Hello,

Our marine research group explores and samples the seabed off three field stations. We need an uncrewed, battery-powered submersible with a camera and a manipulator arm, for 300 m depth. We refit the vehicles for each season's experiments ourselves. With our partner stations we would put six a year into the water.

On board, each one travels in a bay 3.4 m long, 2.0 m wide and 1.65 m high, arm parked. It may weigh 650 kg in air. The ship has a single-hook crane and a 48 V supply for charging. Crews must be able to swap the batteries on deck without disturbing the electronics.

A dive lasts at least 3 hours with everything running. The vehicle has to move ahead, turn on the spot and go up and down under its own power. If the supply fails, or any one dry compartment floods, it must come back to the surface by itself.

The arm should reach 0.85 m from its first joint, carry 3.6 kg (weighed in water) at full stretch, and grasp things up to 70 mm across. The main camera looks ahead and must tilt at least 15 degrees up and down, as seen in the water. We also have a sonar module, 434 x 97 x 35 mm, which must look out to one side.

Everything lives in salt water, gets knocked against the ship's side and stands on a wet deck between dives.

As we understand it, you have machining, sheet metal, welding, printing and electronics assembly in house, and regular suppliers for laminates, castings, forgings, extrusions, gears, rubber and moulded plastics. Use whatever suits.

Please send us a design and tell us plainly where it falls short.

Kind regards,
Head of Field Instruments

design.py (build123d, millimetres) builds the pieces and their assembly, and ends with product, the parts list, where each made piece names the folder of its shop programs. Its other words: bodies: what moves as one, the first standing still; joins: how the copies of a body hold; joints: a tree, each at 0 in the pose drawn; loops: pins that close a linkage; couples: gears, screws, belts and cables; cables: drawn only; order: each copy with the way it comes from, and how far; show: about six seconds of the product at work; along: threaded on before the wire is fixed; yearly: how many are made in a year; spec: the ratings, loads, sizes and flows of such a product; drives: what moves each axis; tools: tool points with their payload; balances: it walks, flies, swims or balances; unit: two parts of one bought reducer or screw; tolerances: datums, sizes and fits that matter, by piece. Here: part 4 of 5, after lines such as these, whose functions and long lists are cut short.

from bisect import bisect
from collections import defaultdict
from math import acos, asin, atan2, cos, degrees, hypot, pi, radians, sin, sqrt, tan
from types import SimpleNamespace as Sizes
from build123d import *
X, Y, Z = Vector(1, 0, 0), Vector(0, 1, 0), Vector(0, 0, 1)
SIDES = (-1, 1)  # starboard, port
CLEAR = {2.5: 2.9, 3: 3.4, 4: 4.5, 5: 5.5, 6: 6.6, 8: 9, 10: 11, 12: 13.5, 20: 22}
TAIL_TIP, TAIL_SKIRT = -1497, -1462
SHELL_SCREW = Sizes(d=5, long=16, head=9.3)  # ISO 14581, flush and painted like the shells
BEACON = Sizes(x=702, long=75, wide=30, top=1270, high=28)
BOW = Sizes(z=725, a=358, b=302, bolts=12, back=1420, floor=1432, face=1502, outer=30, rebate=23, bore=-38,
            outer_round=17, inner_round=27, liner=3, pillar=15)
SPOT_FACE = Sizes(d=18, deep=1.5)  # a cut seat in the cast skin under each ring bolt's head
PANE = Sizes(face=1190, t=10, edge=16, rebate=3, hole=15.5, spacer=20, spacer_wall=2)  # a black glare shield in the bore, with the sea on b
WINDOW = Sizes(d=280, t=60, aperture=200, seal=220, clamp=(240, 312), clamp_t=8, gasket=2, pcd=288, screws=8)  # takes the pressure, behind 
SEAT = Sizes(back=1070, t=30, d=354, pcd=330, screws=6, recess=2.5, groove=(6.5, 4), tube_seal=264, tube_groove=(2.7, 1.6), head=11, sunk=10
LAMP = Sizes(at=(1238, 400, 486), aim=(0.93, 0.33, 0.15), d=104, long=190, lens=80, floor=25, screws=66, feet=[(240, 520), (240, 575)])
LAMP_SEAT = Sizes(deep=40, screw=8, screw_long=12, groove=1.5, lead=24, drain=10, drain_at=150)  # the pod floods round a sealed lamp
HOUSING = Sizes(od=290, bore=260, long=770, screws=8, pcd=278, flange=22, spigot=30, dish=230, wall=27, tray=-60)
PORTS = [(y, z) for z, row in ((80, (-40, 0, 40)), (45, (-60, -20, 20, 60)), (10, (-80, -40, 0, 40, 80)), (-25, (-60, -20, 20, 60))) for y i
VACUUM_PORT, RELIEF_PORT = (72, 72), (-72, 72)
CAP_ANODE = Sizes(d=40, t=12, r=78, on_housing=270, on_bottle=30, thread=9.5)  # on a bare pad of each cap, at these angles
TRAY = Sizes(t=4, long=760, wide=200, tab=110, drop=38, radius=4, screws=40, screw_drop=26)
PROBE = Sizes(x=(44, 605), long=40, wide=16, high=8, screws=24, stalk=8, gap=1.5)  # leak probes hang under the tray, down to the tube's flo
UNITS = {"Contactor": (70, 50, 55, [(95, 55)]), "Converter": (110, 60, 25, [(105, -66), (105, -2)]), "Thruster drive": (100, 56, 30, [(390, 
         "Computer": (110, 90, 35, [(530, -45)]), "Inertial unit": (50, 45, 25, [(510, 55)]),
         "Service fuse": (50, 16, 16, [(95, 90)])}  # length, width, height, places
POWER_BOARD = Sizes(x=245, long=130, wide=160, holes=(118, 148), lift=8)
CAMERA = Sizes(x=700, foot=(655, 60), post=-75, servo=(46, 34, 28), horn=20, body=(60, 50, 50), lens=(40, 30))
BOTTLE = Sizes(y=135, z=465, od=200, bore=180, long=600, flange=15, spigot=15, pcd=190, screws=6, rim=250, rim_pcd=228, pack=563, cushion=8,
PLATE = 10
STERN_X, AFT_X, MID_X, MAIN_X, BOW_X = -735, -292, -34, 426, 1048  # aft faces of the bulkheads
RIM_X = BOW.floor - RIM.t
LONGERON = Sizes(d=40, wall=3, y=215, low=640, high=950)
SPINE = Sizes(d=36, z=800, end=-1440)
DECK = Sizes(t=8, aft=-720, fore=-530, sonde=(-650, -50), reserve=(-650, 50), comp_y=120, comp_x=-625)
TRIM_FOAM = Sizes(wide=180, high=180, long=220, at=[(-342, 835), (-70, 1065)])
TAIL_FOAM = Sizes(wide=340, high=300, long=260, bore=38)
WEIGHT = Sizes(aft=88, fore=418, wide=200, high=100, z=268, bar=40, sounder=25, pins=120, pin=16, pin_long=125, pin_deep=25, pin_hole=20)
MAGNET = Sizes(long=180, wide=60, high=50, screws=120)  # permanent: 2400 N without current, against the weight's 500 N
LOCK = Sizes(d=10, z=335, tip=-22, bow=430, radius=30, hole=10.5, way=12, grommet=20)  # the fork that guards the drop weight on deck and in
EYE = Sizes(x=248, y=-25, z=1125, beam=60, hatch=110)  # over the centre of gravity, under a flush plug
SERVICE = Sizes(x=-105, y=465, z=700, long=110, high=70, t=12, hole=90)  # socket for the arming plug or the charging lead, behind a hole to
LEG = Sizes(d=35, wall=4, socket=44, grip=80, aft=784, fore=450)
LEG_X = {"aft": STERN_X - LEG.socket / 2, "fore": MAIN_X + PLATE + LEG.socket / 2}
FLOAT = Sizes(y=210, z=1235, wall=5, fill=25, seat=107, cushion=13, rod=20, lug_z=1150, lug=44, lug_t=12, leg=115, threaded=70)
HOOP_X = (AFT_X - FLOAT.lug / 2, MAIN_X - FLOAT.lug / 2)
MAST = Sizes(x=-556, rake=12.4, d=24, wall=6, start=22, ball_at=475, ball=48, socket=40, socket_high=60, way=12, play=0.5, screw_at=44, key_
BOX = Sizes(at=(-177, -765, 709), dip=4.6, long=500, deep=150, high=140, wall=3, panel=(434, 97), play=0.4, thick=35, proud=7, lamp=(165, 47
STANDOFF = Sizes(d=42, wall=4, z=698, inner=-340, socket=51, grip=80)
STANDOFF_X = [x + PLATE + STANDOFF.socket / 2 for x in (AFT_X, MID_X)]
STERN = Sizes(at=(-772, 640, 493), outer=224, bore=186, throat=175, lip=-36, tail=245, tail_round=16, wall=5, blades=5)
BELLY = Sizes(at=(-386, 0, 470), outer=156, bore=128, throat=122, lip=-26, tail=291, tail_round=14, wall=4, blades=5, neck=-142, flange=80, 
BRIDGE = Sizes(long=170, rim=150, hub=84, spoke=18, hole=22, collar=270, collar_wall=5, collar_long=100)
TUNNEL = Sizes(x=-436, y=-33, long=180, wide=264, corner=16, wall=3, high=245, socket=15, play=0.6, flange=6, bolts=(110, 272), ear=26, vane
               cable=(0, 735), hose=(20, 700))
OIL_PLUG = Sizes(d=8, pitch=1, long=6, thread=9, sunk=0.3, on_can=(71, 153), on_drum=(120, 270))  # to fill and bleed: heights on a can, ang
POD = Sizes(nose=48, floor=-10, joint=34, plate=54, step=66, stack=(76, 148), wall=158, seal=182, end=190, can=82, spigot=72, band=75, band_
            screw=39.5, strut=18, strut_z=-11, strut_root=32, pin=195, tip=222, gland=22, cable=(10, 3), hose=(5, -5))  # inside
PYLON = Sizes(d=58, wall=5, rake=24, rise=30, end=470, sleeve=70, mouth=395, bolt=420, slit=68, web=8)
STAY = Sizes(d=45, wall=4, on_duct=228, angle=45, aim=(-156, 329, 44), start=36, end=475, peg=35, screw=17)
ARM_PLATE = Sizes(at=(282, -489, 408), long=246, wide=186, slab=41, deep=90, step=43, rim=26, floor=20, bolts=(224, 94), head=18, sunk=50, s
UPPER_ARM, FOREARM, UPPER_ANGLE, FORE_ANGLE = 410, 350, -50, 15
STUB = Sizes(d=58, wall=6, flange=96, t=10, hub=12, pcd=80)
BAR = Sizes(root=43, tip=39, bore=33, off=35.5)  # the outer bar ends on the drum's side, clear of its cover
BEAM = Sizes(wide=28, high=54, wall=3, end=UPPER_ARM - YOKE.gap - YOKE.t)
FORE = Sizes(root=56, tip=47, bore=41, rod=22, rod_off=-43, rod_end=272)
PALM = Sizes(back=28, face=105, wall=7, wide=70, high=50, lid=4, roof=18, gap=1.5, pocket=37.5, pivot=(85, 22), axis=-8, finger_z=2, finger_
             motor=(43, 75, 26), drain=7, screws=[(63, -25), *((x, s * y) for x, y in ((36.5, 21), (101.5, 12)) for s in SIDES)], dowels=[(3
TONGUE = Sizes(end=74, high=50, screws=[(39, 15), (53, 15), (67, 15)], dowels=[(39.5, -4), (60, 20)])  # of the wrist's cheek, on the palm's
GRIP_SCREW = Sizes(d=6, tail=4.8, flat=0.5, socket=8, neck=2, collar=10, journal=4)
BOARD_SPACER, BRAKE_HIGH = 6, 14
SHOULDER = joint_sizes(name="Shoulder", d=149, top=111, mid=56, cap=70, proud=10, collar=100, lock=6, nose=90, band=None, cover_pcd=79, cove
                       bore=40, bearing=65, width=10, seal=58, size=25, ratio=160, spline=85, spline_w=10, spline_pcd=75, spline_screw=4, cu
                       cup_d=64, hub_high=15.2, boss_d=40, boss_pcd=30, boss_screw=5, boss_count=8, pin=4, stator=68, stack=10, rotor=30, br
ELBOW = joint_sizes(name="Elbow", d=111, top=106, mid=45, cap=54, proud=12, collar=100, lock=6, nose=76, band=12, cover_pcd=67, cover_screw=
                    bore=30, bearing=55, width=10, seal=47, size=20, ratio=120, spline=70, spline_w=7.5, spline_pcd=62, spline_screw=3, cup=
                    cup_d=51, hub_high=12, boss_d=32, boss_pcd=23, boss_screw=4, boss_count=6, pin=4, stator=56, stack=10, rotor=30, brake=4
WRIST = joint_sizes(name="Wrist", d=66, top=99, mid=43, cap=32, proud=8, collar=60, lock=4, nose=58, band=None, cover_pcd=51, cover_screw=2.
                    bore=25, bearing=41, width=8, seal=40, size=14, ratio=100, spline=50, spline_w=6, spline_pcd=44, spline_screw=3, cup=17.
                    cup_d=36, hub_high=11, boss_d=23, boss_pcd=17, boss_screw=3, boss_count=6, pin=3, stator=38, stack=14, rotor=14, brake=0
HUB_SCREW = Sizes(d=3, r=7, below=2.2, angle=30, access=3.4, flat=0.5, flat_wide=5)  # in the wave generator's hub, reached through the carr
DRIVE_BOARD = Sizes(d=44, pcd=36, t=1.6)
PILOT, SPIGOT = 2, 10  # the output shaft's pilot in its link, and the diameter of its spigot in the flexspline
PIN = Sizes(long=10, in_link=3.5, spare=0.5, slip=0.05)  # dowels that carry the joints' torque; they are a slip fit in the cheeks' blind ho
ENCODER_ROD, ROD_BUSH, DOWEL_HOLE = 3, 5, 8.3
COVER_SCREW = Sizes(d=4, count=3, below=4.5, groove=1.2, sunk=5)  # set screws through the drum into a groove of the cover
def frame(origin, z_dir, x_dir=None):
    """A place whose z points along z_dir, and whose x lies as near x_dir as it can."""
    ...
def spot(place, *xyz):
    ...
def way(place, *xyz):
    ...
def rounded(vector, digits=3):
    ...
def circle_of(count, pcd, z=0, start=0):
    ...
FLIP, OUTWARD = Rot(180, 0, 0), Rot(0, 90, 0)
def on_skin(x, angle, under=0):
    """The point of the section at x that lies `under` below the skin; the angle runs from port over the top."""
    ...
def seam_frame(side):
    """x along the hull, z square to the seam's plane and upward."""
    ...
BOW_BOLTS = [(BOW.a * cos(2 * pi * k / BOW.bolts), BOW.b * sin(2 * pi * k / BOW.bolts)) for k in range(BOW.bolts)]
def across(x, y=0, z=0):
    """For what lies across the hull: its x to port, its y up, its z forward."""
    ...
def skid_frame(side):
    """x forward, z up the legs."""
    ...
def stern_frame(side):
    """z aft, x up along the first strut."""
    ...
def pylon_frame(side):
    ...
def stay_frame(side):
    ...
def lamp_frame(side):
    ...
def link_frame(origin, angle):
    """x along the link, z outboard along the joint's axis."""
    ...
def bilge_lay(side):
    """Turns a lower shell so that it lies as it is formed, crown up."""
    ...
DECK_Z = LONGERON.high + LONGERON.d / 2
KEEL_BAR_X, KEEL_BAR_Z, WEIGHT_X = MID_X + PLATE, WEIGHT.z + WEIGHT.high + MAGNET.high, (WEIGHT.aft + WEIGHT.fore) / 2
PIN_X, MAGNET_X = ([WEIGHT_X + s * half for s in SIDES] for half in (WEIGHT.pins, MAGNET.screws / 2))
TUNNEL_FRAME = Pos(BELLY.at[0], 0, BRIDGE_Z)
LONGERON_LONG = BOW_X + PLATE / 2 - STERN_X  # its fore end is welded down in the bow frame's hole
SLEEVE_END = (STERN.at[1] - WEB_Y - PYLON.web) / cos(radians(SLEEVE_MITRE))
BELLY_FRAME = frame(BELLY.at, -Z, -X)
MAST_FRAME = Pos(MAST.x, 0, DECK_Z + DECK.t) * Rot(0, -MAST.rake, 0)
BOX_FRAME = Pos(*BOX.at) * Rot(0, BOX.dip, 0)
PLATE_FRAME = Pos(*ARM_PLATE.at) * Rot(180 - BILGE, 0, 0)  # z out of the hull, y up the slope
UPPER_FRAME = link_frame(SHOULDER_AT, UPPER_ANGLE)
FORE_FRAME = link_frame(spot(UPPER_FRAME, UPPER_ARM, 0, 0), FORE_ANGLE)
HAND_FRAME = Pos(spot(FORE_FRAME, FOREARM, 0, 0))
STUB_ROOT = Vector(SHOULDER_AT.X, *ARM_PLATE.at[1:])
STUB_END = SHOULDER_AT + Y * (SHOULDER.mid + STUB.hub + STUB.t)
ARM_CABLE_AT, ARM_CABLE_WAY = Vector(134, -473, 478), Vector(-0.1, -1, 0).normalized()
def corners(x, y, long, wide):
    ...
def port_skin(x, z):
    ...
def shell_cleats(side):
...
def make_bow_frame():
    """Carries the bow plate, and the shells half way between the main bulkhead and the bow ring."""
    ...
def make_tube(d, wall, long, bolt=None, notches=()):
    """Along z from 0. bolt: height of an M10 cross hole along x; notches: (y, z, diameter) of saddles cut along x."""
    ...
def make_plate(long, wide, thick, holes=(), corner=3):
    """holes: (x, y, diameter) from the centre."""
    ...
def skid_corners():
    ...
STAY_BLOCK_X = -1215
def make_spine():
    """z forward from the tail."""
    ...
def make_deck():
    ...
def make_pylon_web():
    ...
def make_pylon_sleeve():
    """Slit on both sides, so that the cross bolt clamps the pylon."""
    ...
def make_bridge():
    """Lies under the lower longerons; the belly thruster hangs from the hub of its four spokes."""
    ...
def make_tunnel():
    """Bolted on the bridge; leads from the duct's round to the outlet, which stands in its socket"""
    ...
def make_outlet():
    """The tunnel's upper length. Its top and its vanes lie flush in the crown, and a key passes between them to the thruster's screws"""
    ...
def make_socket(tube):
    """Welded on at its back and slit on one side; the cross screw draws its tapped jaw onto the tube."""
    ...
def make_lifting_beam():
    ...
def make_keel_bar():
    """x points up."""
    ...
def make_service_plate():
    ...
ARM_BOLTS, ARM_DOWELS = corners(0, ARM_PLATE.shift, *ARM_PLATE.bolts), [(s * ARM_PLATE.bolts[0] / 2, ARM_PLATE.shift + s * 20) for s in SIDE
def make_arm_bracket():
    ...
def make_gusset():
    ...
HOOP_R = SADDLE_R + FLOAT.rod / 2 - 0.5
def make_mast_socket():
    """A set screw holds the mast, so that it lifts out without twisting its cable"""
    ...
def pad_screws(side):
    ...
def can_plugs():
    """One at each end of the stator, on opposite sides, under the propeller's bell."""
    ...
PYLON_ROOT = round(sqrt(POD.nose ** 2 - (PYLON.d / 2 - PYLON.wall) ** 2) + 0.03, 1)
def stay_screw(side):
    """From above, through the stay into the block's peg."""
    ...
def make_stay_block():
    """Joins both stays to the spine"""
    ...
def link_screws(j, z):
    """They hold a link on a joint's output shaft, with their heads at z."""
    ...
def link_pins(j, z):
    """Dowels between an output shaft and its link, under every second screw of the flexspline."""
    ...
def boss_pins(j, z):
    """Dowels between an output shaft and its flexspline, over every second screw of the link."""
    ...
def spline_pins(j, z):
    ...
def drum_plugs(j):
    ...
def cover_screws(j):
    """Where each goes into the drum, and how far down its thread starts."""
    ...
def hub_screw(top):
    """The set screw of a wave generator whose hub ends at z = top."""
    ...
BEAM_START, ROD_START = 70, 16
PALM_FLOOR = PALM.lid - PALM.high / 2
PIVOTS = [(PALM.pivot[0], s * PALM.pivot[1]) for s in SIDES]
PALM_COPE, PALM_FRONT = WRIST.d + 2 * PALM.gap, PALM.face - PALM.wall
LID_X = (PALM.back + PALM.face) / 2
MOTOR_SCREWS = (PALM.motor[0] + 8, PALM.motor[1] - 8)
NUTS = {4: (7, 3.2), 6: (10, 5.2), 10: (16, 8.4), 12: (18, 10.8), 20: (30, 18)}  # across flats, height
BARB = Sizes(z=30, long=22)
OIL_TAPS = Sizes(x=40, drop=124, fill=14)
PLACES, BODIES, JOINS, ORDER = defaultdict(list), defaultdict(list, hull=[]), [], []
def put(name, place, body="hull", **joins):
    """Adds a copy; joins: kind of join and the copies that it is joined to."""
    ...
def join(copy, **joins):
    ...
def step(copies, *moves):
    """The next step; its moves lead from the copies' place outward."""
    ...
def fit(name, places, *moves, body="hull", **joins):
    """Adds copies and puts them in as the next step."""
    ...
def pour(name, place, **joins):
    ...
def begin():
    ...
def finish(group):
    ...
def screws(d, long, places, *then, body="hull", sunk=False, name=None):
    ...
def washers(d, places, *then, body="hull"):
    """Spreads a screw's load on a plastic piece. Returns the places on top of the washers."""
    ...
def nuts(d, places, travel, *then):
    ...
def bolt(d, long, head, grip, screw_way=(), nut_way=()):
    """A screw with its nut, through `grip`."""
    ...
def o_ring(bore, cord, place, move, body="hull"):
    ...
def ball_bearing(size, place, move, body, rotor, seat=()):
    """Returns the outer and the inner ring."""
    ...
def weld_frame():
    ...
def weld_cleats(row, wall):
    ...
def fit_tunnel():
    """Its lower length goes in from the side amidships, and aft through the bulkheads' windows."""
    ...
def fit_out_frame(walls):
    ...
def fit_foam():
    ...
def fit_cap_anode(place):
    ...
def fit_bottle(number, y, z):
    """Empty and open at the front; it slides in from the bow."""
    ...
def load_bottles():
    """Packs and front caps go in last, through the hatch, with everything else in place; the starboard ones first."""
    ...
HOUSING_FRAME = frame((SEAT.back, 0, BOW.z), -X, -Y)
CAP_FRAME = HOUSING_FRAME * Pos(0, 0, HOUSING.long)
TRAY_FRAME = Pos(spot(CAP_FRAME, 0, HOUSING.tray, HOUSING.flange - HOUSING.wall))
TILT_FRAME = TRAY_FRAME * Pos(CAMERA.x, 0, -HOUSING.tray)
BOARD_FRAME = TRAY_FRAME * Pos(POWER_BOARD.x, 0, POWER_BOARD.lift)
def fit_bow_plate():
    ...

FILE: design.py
def fit_housing():
    """It goes in and out through the bow, with its window on and tested under vacuum."""
    begin()
    fit("Camera mount", TRAY_FRAME)
    step([put("Tilt servo case", TILT_FRAME), put("Tilt servo horn", TILT_FRAME * frame((0, CRADLE_Y, 0), Y, X), "camera")], X * 80)
    screws(3, 12, [TILT_FRAME * frame((x, CAMERA.post - 6, 0), -Y) for x in (-28, 6)])
    fit("Camera cradle", TILT_FRAME, X * 90, body="camera")
    screws(3, 8, [TILT_FRAME * frame((s * 7, CRADLE_Y + 4, 0), Y) for s in SIDES], Z * 60, body="camera")
    fit("Camera", TILT_FRAME, X * 90, body="camera")
    screws(4, 12, [TILT_FRAME * Pos(x, 0, -CAMERA.body[2] / 2 - 5) * FLIP for x in (-10, 10)], body="camera")
    head = finish("camera head")
    begin()
    fit("Tray", TRAY_FRAME)
    for name, (long, _, high, places) in UNITS.items():
        fit(name, [TRAY_FRAME * Pos(x, y, 0) for x, y in places], Z * 70)
        screws(4, 10, [TRAY_FRAME * Pos(x + s * (long / 2 - 8), y, -TRAY.t) * FLIP for x, y in places for s in SIDES])
    fit("Leak probe", [TRAY_FRAME * Pos(x, 0, -TRAY.t) * Rot(0, 0, 90) * FLIP for x in PROBE.x], -Z * 20)
    screws(4, 10, [TRAY_FRAME * Pos(x, s * PROBE.screws / 2, 0) for x in PROBE.x for s in SIDES])
    holes = [BOARD_FRAME * Pos(x, y, 0) for x, y in corners(0, 0, *POWER_BOARD.holes)]
    fit("Power board spacer", [at * Pos(0, 0, -POWER_BOARD.lift) for at in holes], Z * 70)
    fit("Power board", BOARD_FRAME, Z * 70)
    for at in holes:
        bolt(4, 20, at * Pos(0, 0, 1.6), 1.6 + POWER_BOARD.lift + TRAY.t)
    step(head, X * 200)
    for side in SIDES:
        bolt(4, 20, TRAY_FRAME * Pos(CAMERA.foot[0], side * CAMERA.foot[1], 10), 10 + TRAY.t)
    tray = finish("tray")
    begin()
    fit("Rear cap", CAP_FRAME)
    for z in HOUSING_GROOVES[::-1]:
        o_ring(256, 3, CAP_FRAME * Pos(0, 0, -z - 2), X * 40)
    ports = [CAP_FRAME * Pos(x, y, HOUSING.flange) for x, y in PORTS]
    for name, places in (("Depth sensor", ports[2]), ("Vacuum port", CAP_FRAME * Pos(*VACUUM_PORT, HOUSING.flange)), ("Relief valve", CAP_FRAME * Pos(*RELIEF_PORT, HOUSING.flange)), ("Arm connector", ports[-1]), ("Connector", ports[:2] + ports[3:-1])):
        fit(name, places, -X * 20)
    fit_cap_anode(CAP_FRAME * cap_anode(CAP_ANODE.on_housing, HOUSING.flange))
    step(tray, X * 40)
    screws(6, 14, [TRAY_FRAME * frame((TRAY.t, s * TRAY.screws, -TRAY.screw_drop), X) for s in SIDES])
    chassis = finish("electronics")
    begin()
    fit("Housing tube", HOUSING_FRAME)
    o_ring(SEAT.tube_seal, 2, HOUSING_FRAME * Pos(0, 0, -SEAT.tube_groove[1] / 2), X * 10)
    fit("Window seat", across(SEAT.back, 0, BOW.z), X * 20)
    face = across(SEAT.back + SEAT.t, 0, BOW.z)
    floor = face * Pos(0, 0, -SEAT.recess)
    screws(6, 35, [face * at for at in circle_of(HOUSING.screws, HOUSING.pcd, -SEAT.sunk)])
    o_ring(WINDOW.seal, 5, floor * Pos(0, 0, -SEAT.groove[1] / 2), X * 20)
    fit("Window", floor, X * 20)
    gasket = fit("Window gasket", floor * Pos(0, 0, WINDOW.t), X * 20)
    fit("Window clamp", floor * Pos(0, 0, WINDOW.t + WINDOW.gasket), X * 20, glue=gasket)
    screws(6, 80, [floor * at for at in circle_of(WINDOW.screws, WINDOW.pcd, WINDOW.t + WINDOW.gasket + WINDOW.clamp_t, WINDOW_SCREWS[3])])
    step(chassis, -X * 800)
    screws(6, 35, [CAP_FRAME * at for at in circle_of(HOUSING.screws, HOUSING.pcd, HOUSING.flange)])
    step(finish("pressure housing"), X * 1250)
    screws(8, 40, [face * at for at in circle_of(SEAT.screws, SEAT.pcd)])
    fit("Pane spacer", [across(SEAT.back, y, BOW.z + z) for y, z in BOW_BOLTS], X * 380)
    fit("Bow pane", across(PANE.face - PANE.t, 0, BOW.z), X * 280)
    fit("Bore liner", across(PANE.face - PANE.rebate, 0, BOW.z), X * 280)
    begin()
    weld_cleats("Rim", fit("Bow rim", across(RIM_X, 0, BOW.z)))
    step(finish("bow rim"), X * 60)


def oil_plugs(places, body="hull"):
    for place in places:
        fit("Oil plug", place * Pos(0, 0, -OIL_PLUG.sunk), way(place, 0, 0, OIL_PLUG.long + 2), body=body)

def build_thruster(name, t, place, side=0):
    """Returns the group."""
    title, kind, aft, rotor = name.capitalize(), "Stern" if side else "Belly", way(place, 0, 0, 1), f"{name} propeller"
    at = lambda z: place * Pos(0, 0, z)
    begin()
    shaft = fit("Thruster shaft", place, body=rotor)
    fit("Thruster rotor", at(POD.stack[0]), aft * -100, body=rotor, glue=shaft)
    spindle = finish(f"{name} rotor")
    begin()
    can = fit("Motor can", place)
    inner = [ball_bearing(6202, at(POD.wall + dz), aft * -150, "hull", rotor, can)[1] for dz in (11, 0)]
    fit("Thruster stator", at(POD.stack[0]), aft * -130, glue=can)
    step(spindle, aft * -200)
    fit("Thruster seal", at(POD.seal + 7) * FLIP, aft * 50, press=can)
    begin()
    plate = fit("Bearing plate", place, glue=can)
    inner.append(ball_bearing(6202, at(POD.plate + 1), aft * 20, "hull", rotor, plate)[1])
    step(finish(f"{name} bearing plate"), aft * -40)
    join(shaft, press=inner)
    motor = finish(f"{name} motor")
    begin()
    nose = fit(f"{kind} nose", place * Rot(0, 0, -120 * (side > 0)))
    if side:
        pylon = pylon_frame(side)
        fit("Pylon", pylon * Pos(0, 0, PYLON_ROOT) * Rot(0, 0, 90), way(pylon, 0, 0, 20), weld=nose)
    pour("Potting", pylon_frame(side) * Pos(0, 0, 22) if side else at(-40), glue=nose)
    for spoke in circle_of(3, 2 * POD.strut_root, POD.strut_z):
        fit(f"{kind} strut", place * spoke * OUTWARD, way(place * spoke, 25, 0, 0), glue=nose)
    o_ring(68, 2.5, at(POD.o_ring), aft * 20)
    step(motor, aft * 30)
    screws(4, 12, [place * spoke * OUTWARD for spoke in circle_of(3, POD.can, POD.screw)], sunk=True)
    oil_plugs([place * plug for plug in can_plugs()])
    fit("Drive pin", at(POD.pin) * OUTWARD * Pos(0, 0, -15), way(place, 40, 0, 0), body=rotor, press=shaft)
    fit(f"{title} propeller", place, aft * 180, body=rotor)
    screws(6, 16, washers(6, at(POD.tip + 6), body=rotor), body=rotor)
    begin()
    duct = fit(f"{title} duct", place)
    pour(f"{title} duct core", place)
    step(finish(f"{name} duct"), aft * 340)
    for spoke in circle_of(3, 2 * (t.bore + t.wall), POD.strut_z):
        screws(6, 16, washers(6, place * spoke * OUTWARD, way(place * spoke, 25, 0, 0)))
        fit("Duct plug", place * spoke * Pos(t.outer - t.bore - t.wall, 0, 0) * OUTWARD, way(place * spoke, 10, 0, 0), press=duct)
    return finish(f"{name} thruster")


def fit_float(walls):
    lay = lambda x, start: across(x, FLOAT.y, FLOAT.z) * Rot(0, 0, start)
    beds = [fit("Saddle cushion", lay(x + PLATE / 2, 220), Z * 200, glue=walls[x]) for x in (AFT_X, MAIN_X)]
    begin()
    fit("Float", Pos(0, FLOAT.y, FLOAT.z), rests=beds)  # the hoops' nuts draw it down on its cushions
    pour("Float core", Pos(0, FLOAT.y, FLOAT.z))
    step(finish("float"), Z * 250)
    for number, x in enumerate(HOOP_X, 1):
        begin()
        hoop = fit("Hoop", lay(x, 0))
        fit("Hoop cushion", lay(x, 0), -Z * 250, glue=hoop)
        nuts(20, [frame((x, FLOAT.y + s * HOOP_R, FLOAT.lug_z + FLOAT.lug_t + NUTS[20][1]), -Z, Y) for s in SIDES], 64)
        step(finish(f"hoop {number}"), Z * 260)
        nuts(20, [frame((x, FLOAT.y + s * HOOP_R, FLOAT.lug_z), -Z, Y) for s in SIDES], 34)


def fit_side(side, name):
    title, skid = name.capitalize(), skid_frame(side)
    begin()
    runner = fit("Skid", skid)
    for end in LEG_X:
        fit(f"{end.capitalize()} leg", skid * Pos(LEG_X[end], 0, 0), way(skid, 0, 0, 30), weld=runner)
    ends = skid_corners()
    for tip, corner in (ends[:2], ends[:1:-1]):
        fit("Skid plug", skid * frame(tip, tip - corner), way(skid, *(tip - corner).normalized()) * 25, press=runner)
    step(finish(f"{name} skid"), way(skid, 0, 0, -250))
    # One screw each and no nut: the aft one is reached from above, the fore one through the drop weight's opening
    screws(10, 70, frame((STERN_X + PLATE, *leg_bolt(side, "aft")), X), X * 30, Z * 600)
    screws(10, 70, frame((MAIN_X, *leg_bolt(side, "fore")), -X), Vector(0, -side * 90, -95), -Y * side * 190, -Z * 200)
    stay = stay_frame(side)
    tube = fit("Stay", stay * Pos(0, 0, STAY.start), way(stay, 0, 0, -180))
    fit("Pad screw", stay_screw(side), way(stay_screw(side), 0, 0, 27))
    fit(f"{title} stay pad", Pos(), way(stay, 0, 0, -60), glue=tube)
    pylon = pylon_frame(side)
    step(build_thruster(name, STERN, stern_frame(side), side), way(pylon, 0, 0, -180))
    bolt(10, 85, pylon * frame((0, PYLON.sleeve / 2 * BOLT_SIDE[side], PYLON.bolt), Y * BOLT_SIDE[side]), PYLON.sleeve, (Z * 40, X * 150, Z * 650), (X * 150, Z * 650))
    for place in pad_screws(side):
        fit("Pad screw", place, way(place, 0, 0, 27))
    lamp = lamp_frame(side)
    begin()
    fit("Lamp pod", lamp)
    fit("Bow lamp", lamp, way(lamp, 0, 0, 50))
    fit("Lamp set screw", lamp * LAMP_SCREW * Pos(0, 0, LAMP_SEAT.screw_long - LAMP_SEAT.groove - (LAMP.d - LAMP.lens) / 2), way(lamp, -20, 0, 0))
    step(finish(f"{name} lamp"), way(lamp, 0, 0, 260))
    screws(6, 20, washers(6, [lamp * at * FLIP for at in circle_of(2, LAMP.screws, -LAMP.long - 10, 90)], way(lamp, 0, 0, -14) - X * 35, Z * 850), -X * 35, Z * 850)


BOLT_SIDE = {s: 1 if way(pylon_frame(s), 0, 1, 0).Z > 0 else -1 for s in SIDES}


def fit_sonar():
    begin()
    box = fit("Sonar box", BOX_FRAME)
    for end in SIDES:
        fit("Box end", BOX_FRAME * frame((end * (BOX.long / 2 - BOX.wall), 0, 0), X * end, Y), way(BOX_FRAME, end * 20, 0, 0), weld=box)
    fit("Standoff", [frame((x, BOX.at[1] + BOX.deep / 2, STANDOFF.z), Y, X) for x in STANDOFF_X], Y * 20, weld=box)
    core = pour("Sonar core", BOX_FRAME, glue=box)
    fit("Sonar grommet", frame((STANDOFF_X[1], BOX.at[1] + BOX.deep / 2, STANDOFF.z), Y), -Y * 170, glue=box)
    face = BOX_FRAME * frame((0, -BOX.deep / 2 - BOX.proud, 0), -Y, X)
    panel = fit("Sonar transducer", face * Pos(0, 0, -BOX.thick), -Y * 50, glue=core)
    fit("Sonar lamp", face * Pos(*BOX.lamp, 0), -Y * 20, glue=panel)
    step(finish("sonar"), -Y * 260)
    for x in STANDOFF_X:
        screws(10, 75, frame((x - STANDOFF.socket / 2 - PLATE, *STANDOFF_BOLT), -X), Z * 600)


def stack_joint(j, place, body, output):
    """Fills a drum that is in place. body carries the drum, output the output shaft."""
    n, out, rotor = j.name, way(place, 0, 0, 1), f"{j.name.lower()} rotor"
    at, drum = lambda z: place * Pos(0, 0, z), f"{n} drum-1"
    begin()
    shaft, dowel = fit(f"{n} output shaft", place, body=output), f"Dowel {j.pin}x{PIN.long}"
    fit(dowel, [place * a for a in link_pins(j, -PILOT - PIN.in_link)], out * -10, body=output, press=shaft)
    fit(dowel, [place * a for a in boss_pins(j, j.boss + 3 - PIN.long)], out * 10, body=output, press=shaft)
    wand = fit(f"{n} encoder rod", at(j.disc - 8), out * 30, body=output, glue=shaft)
    step([put(f"{n} bearing outer ring", at(8.5), body), put(f"{n} bearing inner ring", at(8.5), output, press=shaft)], out * 100)
    fit(f"{n} clamp disc", at(j.disc), out * 100, body=output)
    step(finish(f"{n.lower()} output"), out * -110)
    o_ring(j.bearing + 0.5, 1.5, at(j.front + 0.6), out * -30, body)
    begin()
    cover = fit(f"{n} seal cover", place, body=body)
    fit(f"{n} seal", at(0.5), out * -10, body=body, press=cover)
    step(finish(f"{n.lower()} seal"), out * -20)
    screws(j.cover_screw, 16, [place * a * FLIP for a in circle_of(6, j.cover_pcd, 0.5, 30)], body=body, sunk=True)
    fit(f"{n} flexspline", at(j.boss), out * 100, body=output)
    screws(j.boss_screw, 12, [place * a for a in circle_of(j.boss_count, j.boss_pcd, j.boss + 3)], body=output)
    fit(dowel, [place * a for a in spline_pins(j, j.seat - PIN.long / 2)], out * 80, body=body, press=drum)
    fit(f"{n} circular spline", at(j.seat), out * 80, body=body)
    begin()
    axle = fit("Motor shaft" if j.brake else "Wrist motor shaft", at(j.hub) * Rot(0, 0, HUB_SCREW.angle), body=rotor)
    fit("Rod bush", at(j.deck - ROD_BUSH), out * 10, body=rotor, press=axle)
    fit(f"{n} rotor", at(j.stack_at), out * 50, body=rotor, glue=axle)
    spindle = finish(f"{n.lower()} rotor")
    begin()
    carrier = fit(f"{n} carrier", place, body=body)
    front = ball_bearing(688, at(j.hub + 1.5), out * 40, body, rotor, carrier)[1]
    fit(f"{n} stator", at(j.stack_at), out * 30, body=body, glue=carrier)
    step(spindle, out * 50)
    begin()
    plate = fit(f"{n} end plate", at(j.plate), body=body)
    rear = ball_bearing(688, at(j.plate - 3), out * -10, body, rotor, plate)[1]
    fit("Lead bush", [at(j.plate) * Pos(*xy) for xy in (j.leads, j.halls)], out * 10, body=body, press=plate)
    step(finish(f"{n.lower()} end plate"), out * 30)
    join(axle, press=[front, rear])
    fit(f"{n} wave generator", at(j.seat), out * -20, body=rotor)
    fit("Hub set screw", place * hub_screw(j.hub) * Pos(0, 0, -HUB_SCREW.flat), way(place * hub_screw(j.hub), 0, 0, j.spline / 2), body=rotor)
    step(finish(f"{n.lower()} motor"), out * 80)
    screws(j.spline_screw, 50 if j is ELBOW else 55, [place * a for a in circle_of(6, j.spline_pcd, j.plate + 4)], body=body)
    if j.brake:
        step([put(f"{n} brake body", at(j.plate + 4), body), put(f"{n} brake disc", at(j.plate + 4.1), rotor, glue=axle)], out * 40)
    fit("Encoder magnet", at(j.deck + 2), out * 30, body=output, glue=wand)
    posts = [place * a for a in circle_of(3, DRIVE_BOARD.pcd, j.deck, 90)]
    fit("Board spacer", posts, out * 30, body=body)
    fit("Drive board", at(j.board), out * 30, body=body)
    screws(2.5, 25 if j.brake else 12, [a * Pos(0, 0, BOARD_SPACER + DRIVE_BOARD.t) for a in posts], body=body)
    begin()
    fit(f"{n} cap", at(j.mouth), body=body)
    o_ring(j.room - 2.5, 1.5, at(j.mouth - 15), out * -10, body)
    fit("Cap plug", at(j.top + j.proud), out * 10, body=body)
    step(finish(f"{n.lower()} cap"), out * 40)
    fit(f"{n} cover", at(j.mouth), out * 50, body=body)
    locks, sunk = cover_screws(j)
    for lock in locks:
        fit(f"Cover screw M{COVER_SCREW.d}x{j.lock}", place * lock * Pos(0, 0, -sunk), way(place * lock, 0, 0, sunk + j.lock + 2), body=body)
    oil_plugs([place * plug for plug in drum_plugs(j)], body)


JOINT_FRAMES = {"Shoulder": UPPER_FRAME * Pos(0, 0, -SHOULDER.mid), "Elbow": FORE_FRAME * Pos(0, 0, -ELBOW.mid), "Wrist": FORE_FRAME * Pos(FOREARM, 0, -WRIST.mid)}
ALONG = frame((0, 0, 0), X, Z)  # lays a piece's z along a link, with its x on the joints' axis


def build_hand():
    place, fingers = HAND_FRAME, ("starboard finger", "port finger")
    centre = place * Pos(PALM.pivot[0], 0, PALM.axis)
    spindle = centre * frame((0, 0, 0), X, Z)
    begin()
    screw = fit("Grip screw", spindle, body="grip screw")
    fit("Grip nut", centre, -X * 30, body="grip nut")
    step([put("Grip motor case", place, "hand"), put("Grip motor shaft", spindle, "grip screw", glue=screw)], -X * 15)
    drive = finish("grip drive")
    begin()
    lid = fit("Palm lid", place * Pos(LID_X, 0, -PALM.high / 2), body="hand")
    fit("Pivot bush", [place * Pos(x, y, PALM_FLOOR) for x, y in PIVOTS], Z * 10, body="hand", press=lid)
    floor = finish("palm lid")
    begin()
    palm = fit("Palm", place, body="hand")
    fit("Dowel 3x10", [place * Pos(x, y, -PALM.high / 2) for x, y in PALM.dowels], -Z * 15, body="hand", press=palm)
    fit("Dowel 4x10", [place * frame((x, (PALM.wide - PIN.long) / 2, z), Y) for x, z in TONGUE.dowels], Y * 15, body="hand", press=palm)
    fit("Wrist cheek", link_frame(place.position, 0) * Pos(0, 0, -WRIST.mid), Y * 30, body="hand")
    screws(5, 25, [place * frame((x, WRIST.mid + WRIST.cheek_t, z), Y) for x, z in TONGUE.screws], body="hand")
    fit("Pivot bush", [place * Pos(x, y, PALM.roof) * FLIP for x, y in PIVOTS], -Z * 60, body="hand", press=palm)
    fit("Thrust bush", place * frame((PALM_FRONT, 0, PALM.axis), -X), -X * 5, -Z * 40, body="hand", press=palm)
    fit("Hand lamp", place * frame((PALM.face, 0, PALM.lamp_z), X), X * 20, body="hand", glue=palm)
    fit("Palm plug", place * Pos(PALM.plug_x, 0, PALM.high / 2), Z * 20, body="hand")
    step(drive, -X * (GRIP_SCREW.journal + 0.2), -Z * 60)
    levers = [fit("Finger lever", place * Pos(x, y, 0) * Rot(0, 0, -90 * side), -Z * 60, body=body) for side, (x, y), body in zip(SIDES, PIVOTS, fingers)]
    step(floor, -Z * 20)
    screws(3, 10, [place * Pos(x, y, -PALM.high / 2) * FLIP for x, y in PALM.screws], body="hand")
    screws(3, 8, [place * Pos(x, 0, -PALM.high / 2) * FLIP for x in MOTOR_SCREWS], body="hand")
    for (x, y), body, lever in zip(PIVOTS, fingers, levers):
        fit("Finger", place * Pos(x, y, PALM.finger_z), X * 40, body=body, glue=lever)
    return finish("hand")


def fit_arm():
    shoulder, elbow, wrist = JOINT_FRAMES.values()
    begin()
    first = fit("Elbow drum", elbow, body="forearm")
    tube = fit("Forearm", FORE_FRAME * ALONG, way(FORE_FRAME, 60, 0, 0), body="forearm", weld=first)
    fit("Side rod", FORE_FRAME * Pos(ROD_START, FORE.rod_off, 0) * ALONG, way(FORE_FRAME, 0, -60, 0), body="forearm", weld=first)
    fit("Wrist drum", wrist, way(FORE_FRAME, 60, 0, 0), body="forearm", weld=tube)
    stack_joint(ELBOW, elbow, "forearm", "upper arm")
    stack_joint(WRIST, wrist, "forearm", "hand")
    step(build_hand(), Y * 120)
    screws(WRIST.boss_screw, 14, [wrist * a for a in link_screws(WRIST, -WRIST.cheek_t)], body="hand", sunk=True)
    forearm = finish("forearm")
    begin()
    drum = fit("Shoulder drum", shoulder, body="upper arm")
    beam = fit("Beam", UPPER_FRAME * Pos(BEAM_START, 0, 0) * ALONG, way(UPPER_FRAME, 40, 0, 0), body="upper arm", weld=drum)
    bars = [fit("Upper arm bar", UPPER_FRAME * Pos(0, 0, s * BAR.off) * ALONG, way(UPPER_FRAME, 40, 0, 40 * s), body="upper arm", weld=[drum, beam]) for s in SIDES]
    yoke = fit("Elbow yoke", UPPER_FRAME * Pos(BEAM.end, 0, 0) * ALONG, way(UPPER_FRAME, 40, 0, 0), body="upper arm", weld=[*bars, beam])
    fit("Elbow cheek", UPPER_FRAME * Pos(UPPER_ARM, 0, -ELBOW.mid), way(UPPER_FRAME, 60, 0, 0), body="upper arm", weld=yoke)
    stack_joint(SHOULDER, shoulder, "upper arm", "hull")
    step(forearm, -Y * 130)
    screws(ELBOW.boss_screw, 16, [elbow * a for a in link_screws(ELBOW, -ELBOW.cheek_t)], body="upper arm", sunk=True)
    fit("Shoulder hub", shoulder, Y * 20)
    screws(SHOULDER.boss_screw, 12, [shoulder * a for a in link_screws(SHOULDER, 6.5 - STUB.hub)])
    arm = finish("arm")
    begin()
    plate = fit("Arm plate", PLATE_FRAME)
    stub = fit("Stub", frame(STUB_ROOT, STUB_END - STUB_ROOT, Z), -Y * 30, weld=plate)
    fit("Stub flange", shoulder * Pos(0, 0, -STUB.hub), -Y * 30, weld=stub)
    fit("Dowel", [PLATE_FRAME * Pos(x, y, -ARM_PLATE.deep - 10) for x, y in ARM_DOWELS], way(PLATE_FRAME, 0, 0, -20), press=plate)
    step(finish("arm mount"), way(PLATE_FRAME, 0, 0, 130))
    screws(10, 60, [PLATE_FRAME * Pos(x, y, -ARM_PLATE.sunk) for x, y in ARM_BOLTS], way(PLATE_FRAME, 0, 0, 60))
    fit("Arm plate plug", [PLATE_FRAME * Pos(x, y, 0) for x, y in ARM_BOLTS], way(PLATE_FRAME, 0, 0, 10), press=plate)
    step(arm, -Y * 60)
    for a in circle_of(6, STUB.pcd, -STUB.hub - STUB.t):
        screws(6, 20, shoulder * a * FLIP, way(shoulder * a, 120, 0, 0))


def screw_shell(name, cleats):
    for head in cleat_screws(cleats):
        fit(name, head, way(head, 0, 0, SHELL_SCREW.long + 4))


def assemble():
    walls = weld_frame()
    fit_out_frame(walls)
    fit_tunnel()
    fit("Tail foam block", across(STERN_X - TAIL_FOAM.long, 0, SPINE.z), -X * 720, glue=walls[STERN_X])
    fit("Stay block", Pos(), -X * 280)
    screws(10, 70, washers(10, frame((STAY_BLOCK_X, 27, SPINE.z), Y)))
    nuts(10, washers(10, frame((STAY_BLOCK_X, -27, SPINE.z), -Y)), 16)
    for number, (y, z) in enumerate(BOTTLES, 1):
        fit_bottle(number, y, z)
    fit_foam()
    fit_bow_plate()
    fit_housing()
    step(build_thruster("belly", BELLY, BELLY_FRAME), -Z * 480)
    screws(8, 20, [TUNNEL_FRAME * at for at in circle_of(4, BELLY.pcd, start=45)], Z * 600)
    shells = []
    for side, name in zip(SIDES, ("Starboard", "Port")):
        lay = bilge_lay(side).inverse()
        shells.append(fit(f"{name} shell", lay, way(lay, 0, 0, 900)))
        screw_shell("Lower shell screw", shell_cleats(side))
    fit_side(-1, "starboard")
    fit_side(1, "port")
    fit_sonar()
    for y, z in TRIM_FOAM.at:
        fit("Trim foam block", across(MID_X - TRIM_FOAM.long, y, z), Z * 550, glue=walls[MID_X])
    fit_arm()
    fit_float(walls)
    fit("Arm cable grommet", frame(ARM_CABLE_AT, ARM_CABLE_WAY), ARM_CABLE_WAY * 40, glue=shells[0])
    grommets = fit("Lock grommet", [frame(port_skin(x, LOCK.z), Y) for x in PIN_X], Y * 60, glue=shells[1])
    for side, lower in zip(SIDES, shells):
        fit("Seam strip", seam_frame(side) * (Pos() if side > 0 else FLIP), Y * side * 100, glue=lower)
    begin()
    upper = fit("Upper shell", Pos())
    fit("Beacon", Pos(BEACON.x, 0, BEACON.top - BEACON.high), Z * 50, glue=upper)
    fit("Eye plug", eye_plug_frame(), way(eye_plug_frame(), 0, 0, 20), press=upper)
    step(finish("upper shell"), Z * 600)
    screw_shell("Upper shell screw", shell_cleats(0))
    fit("Bow ring", across(BOW.back, 0, BOW.z), X * 40)
    screws(10, 100, [across(BOW.face - SPOT_FACE.deep, y, BOW.z + z) for y, z in BOW_BOLTS], name="Ring bolt")
    fit("Tail cap", across(TAIL_TIP, 0, SPINE.z), -X * 80)
    screws(10, 55, washers(10, frame((TAIL_TIP + 22, 0, SPINE.z), -X)))
    begin()
    mast = fit("Mast", MAST_FRAME * Pos(0, 0, MAST.start))
    fit("Aerial", MAST_FRAME * Pos(0, 0, MAST.ball_at), way(MAST_FRAME, 0, 0, 40), glue=mast)
    step(finish("mast"), way(MAST_FRAME, 0, 0, 180))
    fit("Mast set screw", MAST_FRAME * frame((0, MAST.d / 2 + 10, MAST.screw_at), Y), Y * 330)
    load_bottles()
    fit("Drop weight", Pos(WEIGHT_X, 0, WEIGHT.z), -Z * 150, magnet="Ballast magnet-1")
    fit("Lock fork", Pos(WEIGHT_X, 0, LOCK.z), Y * 460, press=grommets)


assemble()


def copies(name, piece):
    return [place * piece for place in PLACES[name]]


# ---------------------------------------------------------------- electrics
# 48 V, 60 A: two fused 2.5 kWh packs, a cable each through the rear cap to the contactor. Its coil is fed from the packs' side through
#   the service fuse (15 A), the arming plug and the watchdog's contact, which stays closed until it trips: the plug starts the vehicle,
#   and pulling it cuts every drive and sets the brakes. The charging and data lead goes into the same socket in its place.
#   The power board fuses the three thruster drives (20 A each, phases and Hall sensors in one cable to each stator) and two converters (10 A each).
# 24 V, arm: a converter of its own (12.5 A) and a 6.3 A fuse, so that a fault in the arm stops nothing else. Power, CAN and the hand camera's
#   video pair run in one oil-filled hose from joint to joint; each joint's drive board feeds its stator and brake, and reads the stator's
#   Hall sensors and the output's encoder; the grip motor has its own drive.
# 24 V, vehicle: the other converter (12.5 A) carries 6 A, fused on the power board: bow lamps (3.4 A, switched), the ballast magnet's first release
#   coil (1.3 A for a second, off unless the computer drives its gate), sonar, altimeter, modem, oil level sensors, beacon and computer.
#   Sonar, altimeter, modem, level sensors and the magnet's Hall sensor, which shows that the weight is held, each have a data pair to the computer.
#   The magnet holds without current, so the vehicle is lifted dead, with the weight held: before a launch the arming plug is out,
#   and before a recovery a radio command trips the watchdog.
#   The emergency battery, outside the housing, takes over beacon, modem, aerial and the aerial's strobe when this supply fails. Deeper than 5 m
#   it fires the second release coil when the supply has been dead for ten minutes, when its timer runs out, or on the modem's command.
# 5 V, 1 A: computer to inertial unit, depth sensor, leak probes and aerial. Camera and tilt servo hang on the computer's 24 V port.
# Oil: the two compensators keep thrusters and arm joints 0.5 bar over the sea, through the 5 mm hoses. Oil is pumped in at a compensator's coupling
#   until it runs free of air from the higher plug of each can and drum in turn; the lower plug drains it and shows any water.
#   The arm's oil enters by the barb on its connector, and its hose ends in the palm's potted plug.
CABLES = []
HOSE, SHEATH = "#20262e rubber", "grey plastic"
POLES = ((1, "red plastic"), (-1, "black plastic"))
PHASES = ("brown plastic", "yellow plastic", "blue plastic")


def cable(d, *corners, body="hull", finish=HOSE):
    """Straight from corner to corner, with bends of four diameters' radius where there is room."""
    points = [Vector(c) for c in corners]
    ways = [(b - a).normalized() for a, b in zip(points, points[1:])]
    through = [(points[0], ways[0])]
    for k in range(1, len(points) - 1):
        room = min((points[k] - points[k + s]).length * (0.98 if k + s in (0, len(points) - 1) else 0.49) for s in SIDES)
        back = min(max(4 * d * tan(radians(ways[k - 1].get_angle(ways[k]) / 2)), d), room)
        through += [(points[k] - ways[k - 1] * back, ways[k - 1]), (points[k] + ways[k] * back, ways[k])]
    CABLES.append({"d": d, "finish": finish, "through": [[body, rounded(p, 1), rounded(w)] for p, w in through + [(points[-1], ways[-1])]]})


def loop(d, *stops):
    """A hose that hangs in a fair curve through (body, point[, direction])."""
    points = [Vector(s[1]) for s in stops]
    ways = [Vector(s[2]) if len(s) > 2 else (points[k + 1] - points[k]).normalized() + (points[k] - points[k - 1]).normalized() for k, s in enumerate(stops)]
    CABLES.append({"d": d, "finish": HOSE, "through": [[s[0], rounded(p, 1), rounded(w.normalized())] for s, p, w in zip(stops, points, ways)]})


def port(number, out):
    """On the axis of one of the rear cap's connectors, `out` aft of the cap."""
    return spot(CAP_FRAME, *PORTS[number], HOUSING.flange + out)


def from_port(d, number, straight, *corners):
    cable(d, port(number, 48), port(number, 48 + straight), *corners)


def along(place, *points):
    return [spot(place, *p) for p in points]


def oil_tap(side, end, below=0):
    """Under a compensator's aft (-1) or fore outlet."""
    return Vector(DECK.comp_x + end * OIL_TAPS.x, side * DECK.comp_y, DECK_Z - OIL_TAPS.drop - below)


def lay_hull_harness():
    for side, battery, thruster, lamp in ((-1, 14, 10, 6), (1, 13, 8, 3)):
        y, pylon, tail = side * BOTTLE.y, pylon_frame(side), MAIN_X + PLATE - BOTTLE.long - BOTTLE.flange - 51
        from_port(11, battery, 260, (tail - 40, y, 680), (tail - 40, y, BOTTLE.z), (tail, y, BOTTLE.z))
        for s, colour in POLES:
            cable(5, *((MAIN_X + PLATE - BOTTLE.long + dx, y + 4 * s, BOTTLE.z) for dx in (-2, BOTTLE.spigot)), finish=colour)
        for d, inner, x, start in ((*POD.cable, 13, [port(thruster, 48), port(thruster, 400), (-290, side * 150, 735), (-380, side * 175, 740), (-470, side * 175, 770)]),
                                   (*POD.hose, -11, [oil_tap(side, -1), oil_tap(side, -1, 70)])):
            cable(d, *start, *along(pylon, (x, 0, SLEEVE_END + 70), (x, 0, 300), (inner, 0, 90), (inner, 0, 12)))
        from_port(8, lamp, 50, (180, side * 208, 795), (580, side * 208, 795), (640, side * 190, 700), (700, side * 165, 640), (760, side * 190, 595), (965, side * 215, 595), (975, side * 290, 500),
                  *along(lamp_frame(side), (0, 0, -275), (0, 0, -LAMP_SEAT.deep)))
    from_port(10, 9, 230 - BELLY.at[0] + POD.cable[1], spot(BELLY_FRAME, POD.cable[1], 0, 0))
    y, z = TUNNEL.hose
    cable(5, oil_tap(1, 1), oil_tap(1, 1, 60), (-580, y, z), (-440, y, z), (-385, y, z), *along(BELLY_FRAME, (POD.hose[1], 0, -175), (POD.hose[1], 0, 0)))
    for place, splice in (*((stern_frame(s), spot(pylon_frame(s), POD.cable[1], 0, 12)) for s in SIDES), (BELLY_FRAME, spot(BELLY_FRAME, POD.cable[1], 0, 0))):
        for phase, colour in zip(circle_of(3, 0, start=60), PHASES):
            cable(2.5, splice, *along(place * phase, (4, 0, 12), (16, 0, 47), (24, 0, 52), (24, 0, POD.stack[0] - 6)), finish=colour)
    from_port(6, 1, 200, (30, -240, 1070), (520, -240, 1070), (600, -240, 1130), (BEACON.x, 0, 1130), (BEACON.x, 0, BEACON.top - BEACON.high))
    # What goes aft passes to port of the tunnel
    from_port(6, 4, 360, (-290, 125, 800), (-390, 140, 800), (-530, 135, 810), (-550, 60, 830), (-548, -2.5, 880), *along(MAST_FRAME, (0, -2.5, -35), (0, -2.5, MAST.ball_at)))
    from_port(10, 0, 230 - SERVICE.x, (SERVICE.x, 300, SERVICE.z), (SERVICE.x, SERVICE.y - 16, SERVICE.z))
    x, y, z = *DECK.reserve, DECK_Z + DECK.t
    from_port(6, 5, 330, (-250, 130, 985), (-330, 130, z + 30), (-598, 130, z + 30), (-598, -20, z + 30), (DECK.sonde[0] + 35, DECK.sonde[1], z + 30))
    for side in SIDES:
        from_port(5, 5, 330, (-290, 125, 820), (-400, 150, 820), (-560, 150, 825), (-560, side * 20, 835), (-560, side * 20, DECK_Z - 62), (-560, side * (DECK.comp_y - 50), DECK_Z - 62))
    from_port(5, 5, 330, (-250, 118, 975), (-330, 118, z + 18), (-570, 118, z + 18), (-590, y, z + 18), (x + 35, y, z + 18))
    cable(5, (x, y - 35, z + 60), (x, DECK.sonde[1] + 35, z + 60))
    cable(4, (x, y - 35, z + 25), (x, 0, z + 25), (x, 0, 920), (-560, 3.5, 905), *along(MAST_FRAME, (0, 3.5, -35), (0, 3.5, MAST.ball_at)))
    cable(5, (x + 35, y, z + 45), (-590, y, z + 45), (-570, 112, z + 45), (-350, 112, z + 45), (-320, 100, 1000), (-10, 100, 1000), (20, 215, 1060), (520, 215, 1060), (560, 215, 1105),
          (600, 100, 1105), (BEACON.x, 8, 1130), (BEACON.x, 8, BEACON.top - BEACON.high))
    low, end = KEEL_BAR_Z - MAGNET.high / 2, WEIGHT_X - MAGNET.long / 2
    from_port(6, 12, 90, (110, 28, 600), (110, 28, low), (145, 22, low), (end, 22, low))
    cable(5, (x + 35, y, z + 58), (-590, y, z + 58), (-570, 120, z + 58), (-370, 122, z + 58), (-310, 112, 990), (-100, 112, 900), (0, 112, 700), (70, -10, 640), (114, -28, 560), (114, -28, low),
          (148, -22, low), (end, -22, low))
    from_port(6, 7, 130, (100, 60, 640), (100, -28, 580), (100, -28, low), (WEIGHT.sounder + 24, -7, low))
    x, z = STANDOFF_X[1], STANDOFF.z
    from_port(8, 11, 230 - x, (x, -200, z + 11), (x, -450, z + 11), (x, -600, z), (x, BOX.at[1] - BOX.deep / 2 - BOX.proud + BOX.thick, z))
    from_port(14, 15, 95, (140, -190, 585), (140, -330, 510), ARM_CABLE_AT - ARM_CABLE_WAY * 70, ARM_CABLE_AT)
    cable(5, oil_tap(-1, 1), oil_tap(-1, 1, 30), (-545, -180, 816), (-350, -180, 816), (-290, -DECK.comp_y, 816), (-100, -DECK.comp_y, 816), (20, -DECK.comp_y, 700),
          port(15, BARB.z) - Y * 60, port(15, BARB.z) - Y * BARB.long)


def stow_strop():
    """The lifting strop, 14 mm HMPE for 2 t, is choked on the eye and tied to the plug. Afloat the plug lies under water, so a pick-up line runs from it
    to the top of the fore hoop, which stands 50 out of it: a boat hook takes the line there and draws out plug and strop for the crane"""
    top = EYE.z + EYE.beam / 2
    flakes = [(EYE.x - reach, EYE.y + 20 - 14 * k, top + 20 + 6 * k) for k, reach in enumerate((230, 70, 230, 70, 230))]
    cable(14, (EYE.x - 40, EYE.y, top + 45), *flakes, (EYE.x - 40, EYE.y - 30, top + 80), spot(eye_plug_frame(), 0, 0, -6), finish="orange plastic")
    x, lie = HOOP_X[1] - FLOAT.rod / 2 - 2.5, FLOAT.seat + 6
    cable(4, spot(eye_plug_frame(), 0, 0, 3), on_skin(EYE.x + 30, 86, -5), on_skin(x - 25, 82, -3),
          *((x - 5, FLOAT.y - lie * cos(radians(t)), FLOAT.z + lie * sin(radians(t))) for t in (30, 55, 80)), (x, FLOAT.y, FLOAT.z + HOOP_R), finish="#f2f1ed plastic")

def lay_tray_wires():
    """Each wire rises from one terminal to its own height and comes down on the other."""
    def top(name, k=0, dx=0, dy=0):
        _, _, high, places = UNITS[name]
        return spot(TRAY_FRAME, places[k][0] + dx, places[k][1] + dy, high)

    def board(name, pole):
        (x, y), (dx, dy) = BOARD_PADS[name], PLUS_PINS.get(name, (-2, 0))
        return spot(BOARD_FRAME, x + pole * dx, y + pole * dy, 1.6)

    def wire(d, start, end, high, finish=SHEATH):
        z = TRAY_FRAME.position.Z + high
        cable(d, start, (start.X, start.Y, z), (end.X, end.Y, z), end, finish=finish)

    def to_cap(d, number, end, finish=SHEATH, pole=0):
        start = port(number, -16) + Z * pole * (d / 2 + 0.5)
        z = max(start.Z, end.Z + 5 * d, TRAY_FRAME.position.Z + 70 + pole * d)
        cable(d, start, start + X * 30, *[Vector(start.X + 55, (start.Y + end.Y) / 2, z)] * (z > start.Z), Vector(end.X, end.Y, z), end, finish=finish)

    (_, red), (_, black) = POLES
    for k, number in enumerate((13, 14)):
        to_cap(5, number, top("Contactor", 0, -20, 10 - 20 * k), red, 1)
        to_cap(5, number, board("battery", -1), black, -1)
    wire(7, top("Contactor", 0, 22), board("battery", 1), 90, red)
    wire(2.5, top("Contactor", 0, -20, 10), top("Service fuse", 0, 15), 72, red)
    to_cap(2.5, 0, top("Service fuse", 0, -15), red, 1)
    to_cap(2.5, 0, board("battery", -1), black, -1)
    to_cap(2.5, 0, top("Contactor", 0, 0, 18), "orange plastic")
    wire(2, top("Contactor", 0, 8, 18), board("battery", -1), 80, black)
    for s, colour in POLES:
        for k, name in enumerate(("arm converter", "converter")):
            wire(3, board(f"{name} in", s), top("Converter", k, 40 + 4 * s, 15), 45 + 2 * s, colour)
            wire(3, board(f"{name} out", s), top("Converter", k, 40, 4 * s - 15), 36 + 2 * s, colour)
        wire(2, board("computer", s), top("Computer", 0, 3 * s - 40, -20), 62 + 2 * s, colour)
        for k in range(3):
            wire(4, board(f"thruster {k + 1}", s), top("Thruster drive", k, -35, 6 * s), 52 + 3 * s, colour)
        for number, pad in ((15, "arm"), (6, "lamps"), (3, "lamps"), (12, "magnet"), (11, "sensors"), (7, "sensors"), (5, "sensors"), (1, "sensors")):
            to_cap(3 if pad == "arm" else 2, number, board(pad, s), colour, s)
    for k, number in enumerate((10, 9, 8)):
        to_cap(8, number, top("Thruster drive", k, 0))
        wire(4, top("Thruster drive", k, 35), top("Computer", 0, -20, 25 * k - 25), 52)
    for k, number in enumerate((2, 4, 15, 0)):  # depth sensor, aerial, the arm's CAN and video, service socket
        to_cap(4, number, top("Computer", 0, -40, 34 - 12 * k))
    for k, number in enumerate((5, 7, 11, 12)):  # modem and oil levels, altimeter, sonar, the magnet's Hall sensor
        to_cap(4, number, top("Computer", 0, -30, 34 - 12 * k))
    wire(4, board("control", 0), top("Computer", 0, -48, -32), 70)
    wire(4, top("Contactor", 0, 0, -18), top("Computer", 0, -40, -5), 100)
    wire(4, top("Inertial unit"), top("Computer", 0, 0, 30), 54)
    for k, x in enumerate(PROBE.x):
        under, edge, end = spot(TRAY_FRAME, x, -PROBE.long / 2, -TRAY.t - 4), Y * (PROBE.long / 2 - TRAY.wide / 2 - 4), top("Computer", 0, 20 + 10 * k, -38)
        cable(2.5, under, under + edge, under + edge + Z * 56, (end.X, end.Y, under.Z + 56), end, finish=SHEATH)
    wire(4, top("Computer", 0, 40, -20), spot(TILT_FRAME, -20, CAMERA.post + 17, CAMERA.servo[2] / 2), 95)
    start, end = top("Computer", 0, 40, 5), spot(TILT_FRAME, -CAMERA.body[0] / 2, 0, 0)
    loop(4, ("hull", start, Z), ("hull", start + Vector(35, 15, 70), X), ("camera", end, X))


BOARD_PADS = {"battery": (-52, 50), "converter in": (-52, 20), "arm converter in": (-52, -5), "converter out": (-56, -33), "arm converter out": (-56, -54),
              "thruster 1": (52, -20), "thruster 2": (52, 15), "thruster 3": (52, 50),
              "arm": (-36, -70), "lamps": (-18, -70), "magnet": (0, -70), "sensors": (18, -70), "computer": (36, -70), "control": (53, -60)}  # terminals on the power board
PLUS_PINS = {"battery": (0, 3.6), **{f"{name}converter {end}": pin for name in ("", "arm ") for end, pin in (("in", (3.6, 0)), ("out", (0, 2.5)))},
             **{f"thruster {k}": (-3.6, 0) for k in (1, 2, 3)}}


def lay_arm_harness():
    shoulder, elbow, wrist = (spot(place, 0, 0, j.top + j.proud + 7) for place, j in zip(JOINT_FRAMES.values(), (SHOULDER, ELBOW, WRIST)))
    palm = spot(HAND_FRAME, PALM.plug_x, 0, PALM.high / 2 + 7)
    loop(14, ("hull", ARM_CABLE_AT, ARM_CABLE_WAY), ("hull", (124, -620, 502)), ("hull", (192, -760, 510)), ("hull", (304, -893, 484)), ("upper arm", shoulder + Vector(-6, 0, 5), (0.75, 0, -0.66)))
    loop(11, ("upper arm", shoulder + Vector(3, 0, 7), (0.35, 0, 0.94)), *(("upper arm", p) for p in ((378, -899, 490), (416, -900, 522), (456, -900, 490), (465, -898, 424), (473, -897, 363), (525, -897, 301), (590, -897, 228))),
         ("forearm", elbow + Vector(2, 0, 8), (-0.2, 0, -1)))
    loop(11, ("forearm", elbow + Vector(-6, 0, 5), (-0.75, 0, 0.66)), *(("forearm", p) for p in ((582, -905, 170), (610, -912, 212), (669, -910, 221), (729, -885, 200), (823, -872, 202), (915, -888, 214))), ("forearm", wrist - X * 8, X))
    # The wrist's hose, 173 long, bows outboard, so that it keeps a radius of about 30 through the wrist's whole range
    bow = (((47, -21, 42), (0.9, 0, 0.4)), ((76, -6, 51), (0.6, 0.8, 0)), ((82, 26, 44), (-0.2, 0.9, -0.3)))
    loop(8, ("forearm", wrist + Vector(5, 0, 6), (0.6, -0.35, 0.72)), *(("hand", wrist + Vector(at), ahead) for at, ahead in bow), ("hand", palm + Vector(3, -7, 0), (-0.42, 0.89, -0.17)))
    for (name, place), j, body in zip(JOINT_FRAMES.items(), (SHOULDER, ELBOW, WRIST), ("upper arm", "forearm", "forearm")):
        coil = [at.position for at in circle_of(8, j.cap - 14, j.top + j.proud - 5.5, 135)]  # slack, to plug the board before the cap goes in
        cable(3, *along(place, (0, 0, j.top + j.proud - 3), (-2, 2, j.top + j.proud - 6.5), *map(tuple, coil), (-8, 10, j.board + DRIVE_BOARD.t + 2)), body=body)
        past_the_brake = [(j.halls[0] + 4, 0, j.deck + 4), (*j.halls, j.deck - 0.5)] if j.brake else [(*j.halls, j.board - 1.5)]
        cable(2, *along(place, (-18, 0, j.board - 1.5), *past_the_brake, (*j.halls, j.plate - 1)), body=body, finish=SHEATH)
        for x, dy, colour in zip((-1.5, 0, 1.5), (0.4, -0.8, 0.4), PHASES):
            round_the_edge = [(x, -19, j.board + 3), (x, -23, j.board + 3), (x, -23, j.deck + 2)]
            cable(1.2, *along(place, *round_the_edge, *((0.45 * x, j.leads[1] + dy, z) for z in (j.deck + 0.8, j.plate - 1))), body=body, finish=colour)
        for s, colour in POLES * j.brake:
            cable(1.2, *along(place, (18, s, j.board), (18, s, j.deck)), body=body, finish=colour)
    top = PALM.high / 2 - 3
    cable(4, *along(HAND_FRAME, (PALM.plug_x - 2, 0, top), (PALM.plug_x - 2, 0, PALM.axis + PALM.motor[2] / 2)), body="hand")
    cable(4, *along(HAND_FRAME, (PALM.plug_x + 2, 0, top), (PALM.plug_x + 2, 0, 11), (PALM.face - 6, 0, 11)), body="hand")


lay_hull_harness()
stow_strop()
lay_tray_wires()
lay_arm_harness()


if __name__ == "__main__":
    assembly = Compound(children=[
        *copies("Main bulkhead", make_bulkhead(MAIN_X)),  # Main bulkhead
        *copies("Longeron", make_tube(LONGERON.d, LONGERON.wall, LONGERON_LONG)),  # Longeron
        *copies("Mid bulkhead", make_bulkhead(MID_X)),  # Mid bulkhead
        *copies("Aft bulkhead", make_bulkhead(AFT_X)),  # Aft bulkhead
        *copies("Stern bulkhead", make_bulkhead(STERN_X)),  # Stern bulkhead
        *copies("Bow frame", make_bow_frame()),  # Bow frame
        *copies("Spine", make_spine()),  # Spine
        *copies("Keel bar", make_keel_bar()),  # Keel bar
        *copies("Deck", make_deck()),  # Deck
        *copies("Mast socket", make_mast_socket()),  # Mast socket
        *copies("Bridge", make_bridge()),  # Bridge
        *copies("Tunnel collar", make_tube(BRIDGE.collar, BRIDGE.collar_wall, BRIDGE.collar_long)),  # Tunnel collar
        *copies("Tunnel", make_tunnel()),  # Tunnel
        *copies("Tunnel outlet", make_outlet()),  # Tunnel outlet
        *copies("Pylon web", make_pylon_web()),  # Pylon web
        *copies("Pylon sleeve", make_pylon_sleeve()),  # Pylon sleeve
        *copies("Leg socket", make_socket(LEG)),  # Leg socket
        *copies("Standoff socket", make_socket(STANDOFF)),  # Standoff socket
        *copies("Hoop lug", make_plate(FLOAT.lug, FLOAT.lug, FLOAT.lug_t, [(0, 0, CLEAR[20])], 1)),  # Hoop lug
        *copies("Lifting beam", make_lifting_beam()),  # Lifting beam
        *copies("Service plate", make_service_plate()),  # Service plate
        *copies("Arm bracket", make_arm_bracket()),  # Arm bracket
        *copies("Gusset", make_gusset()),  # Gusset
        *copies("Stern cleat", make_cleat("Stern")),  # Stern cleat
        *copies("Aft cleat", make_cleat("Aft")),  # Aft cleat
        *copies("Mid cleat", make_cleat("Mid")),  # Mid cleat
        *copies("Main cleat", make_cleat("Main")),  # Main cleat
        *copies("Bow cleat", make_cleat("Bow")),  # Bow cleat
        *copies("Chin cleat", make_cleat("Chin")),  # Chin cleat
        *copies("Rim cleat", make_cleat("Rim")),  # Rim cleat
        *copies("Bow rim", make_bow_rim()),  # Bow rim
        *copies("Housing liner", make_liner_ring(HOUSING.od)),  # Housing liner
        *copies("Bottle liner", make_liner_ring(BOTTLE.od)),  # Bottle liner
        *copies("Stay block", make_stay_block()),  # Stay block
        *copies("Bottle tube", make_bottle_tube()),  # Bottle tube
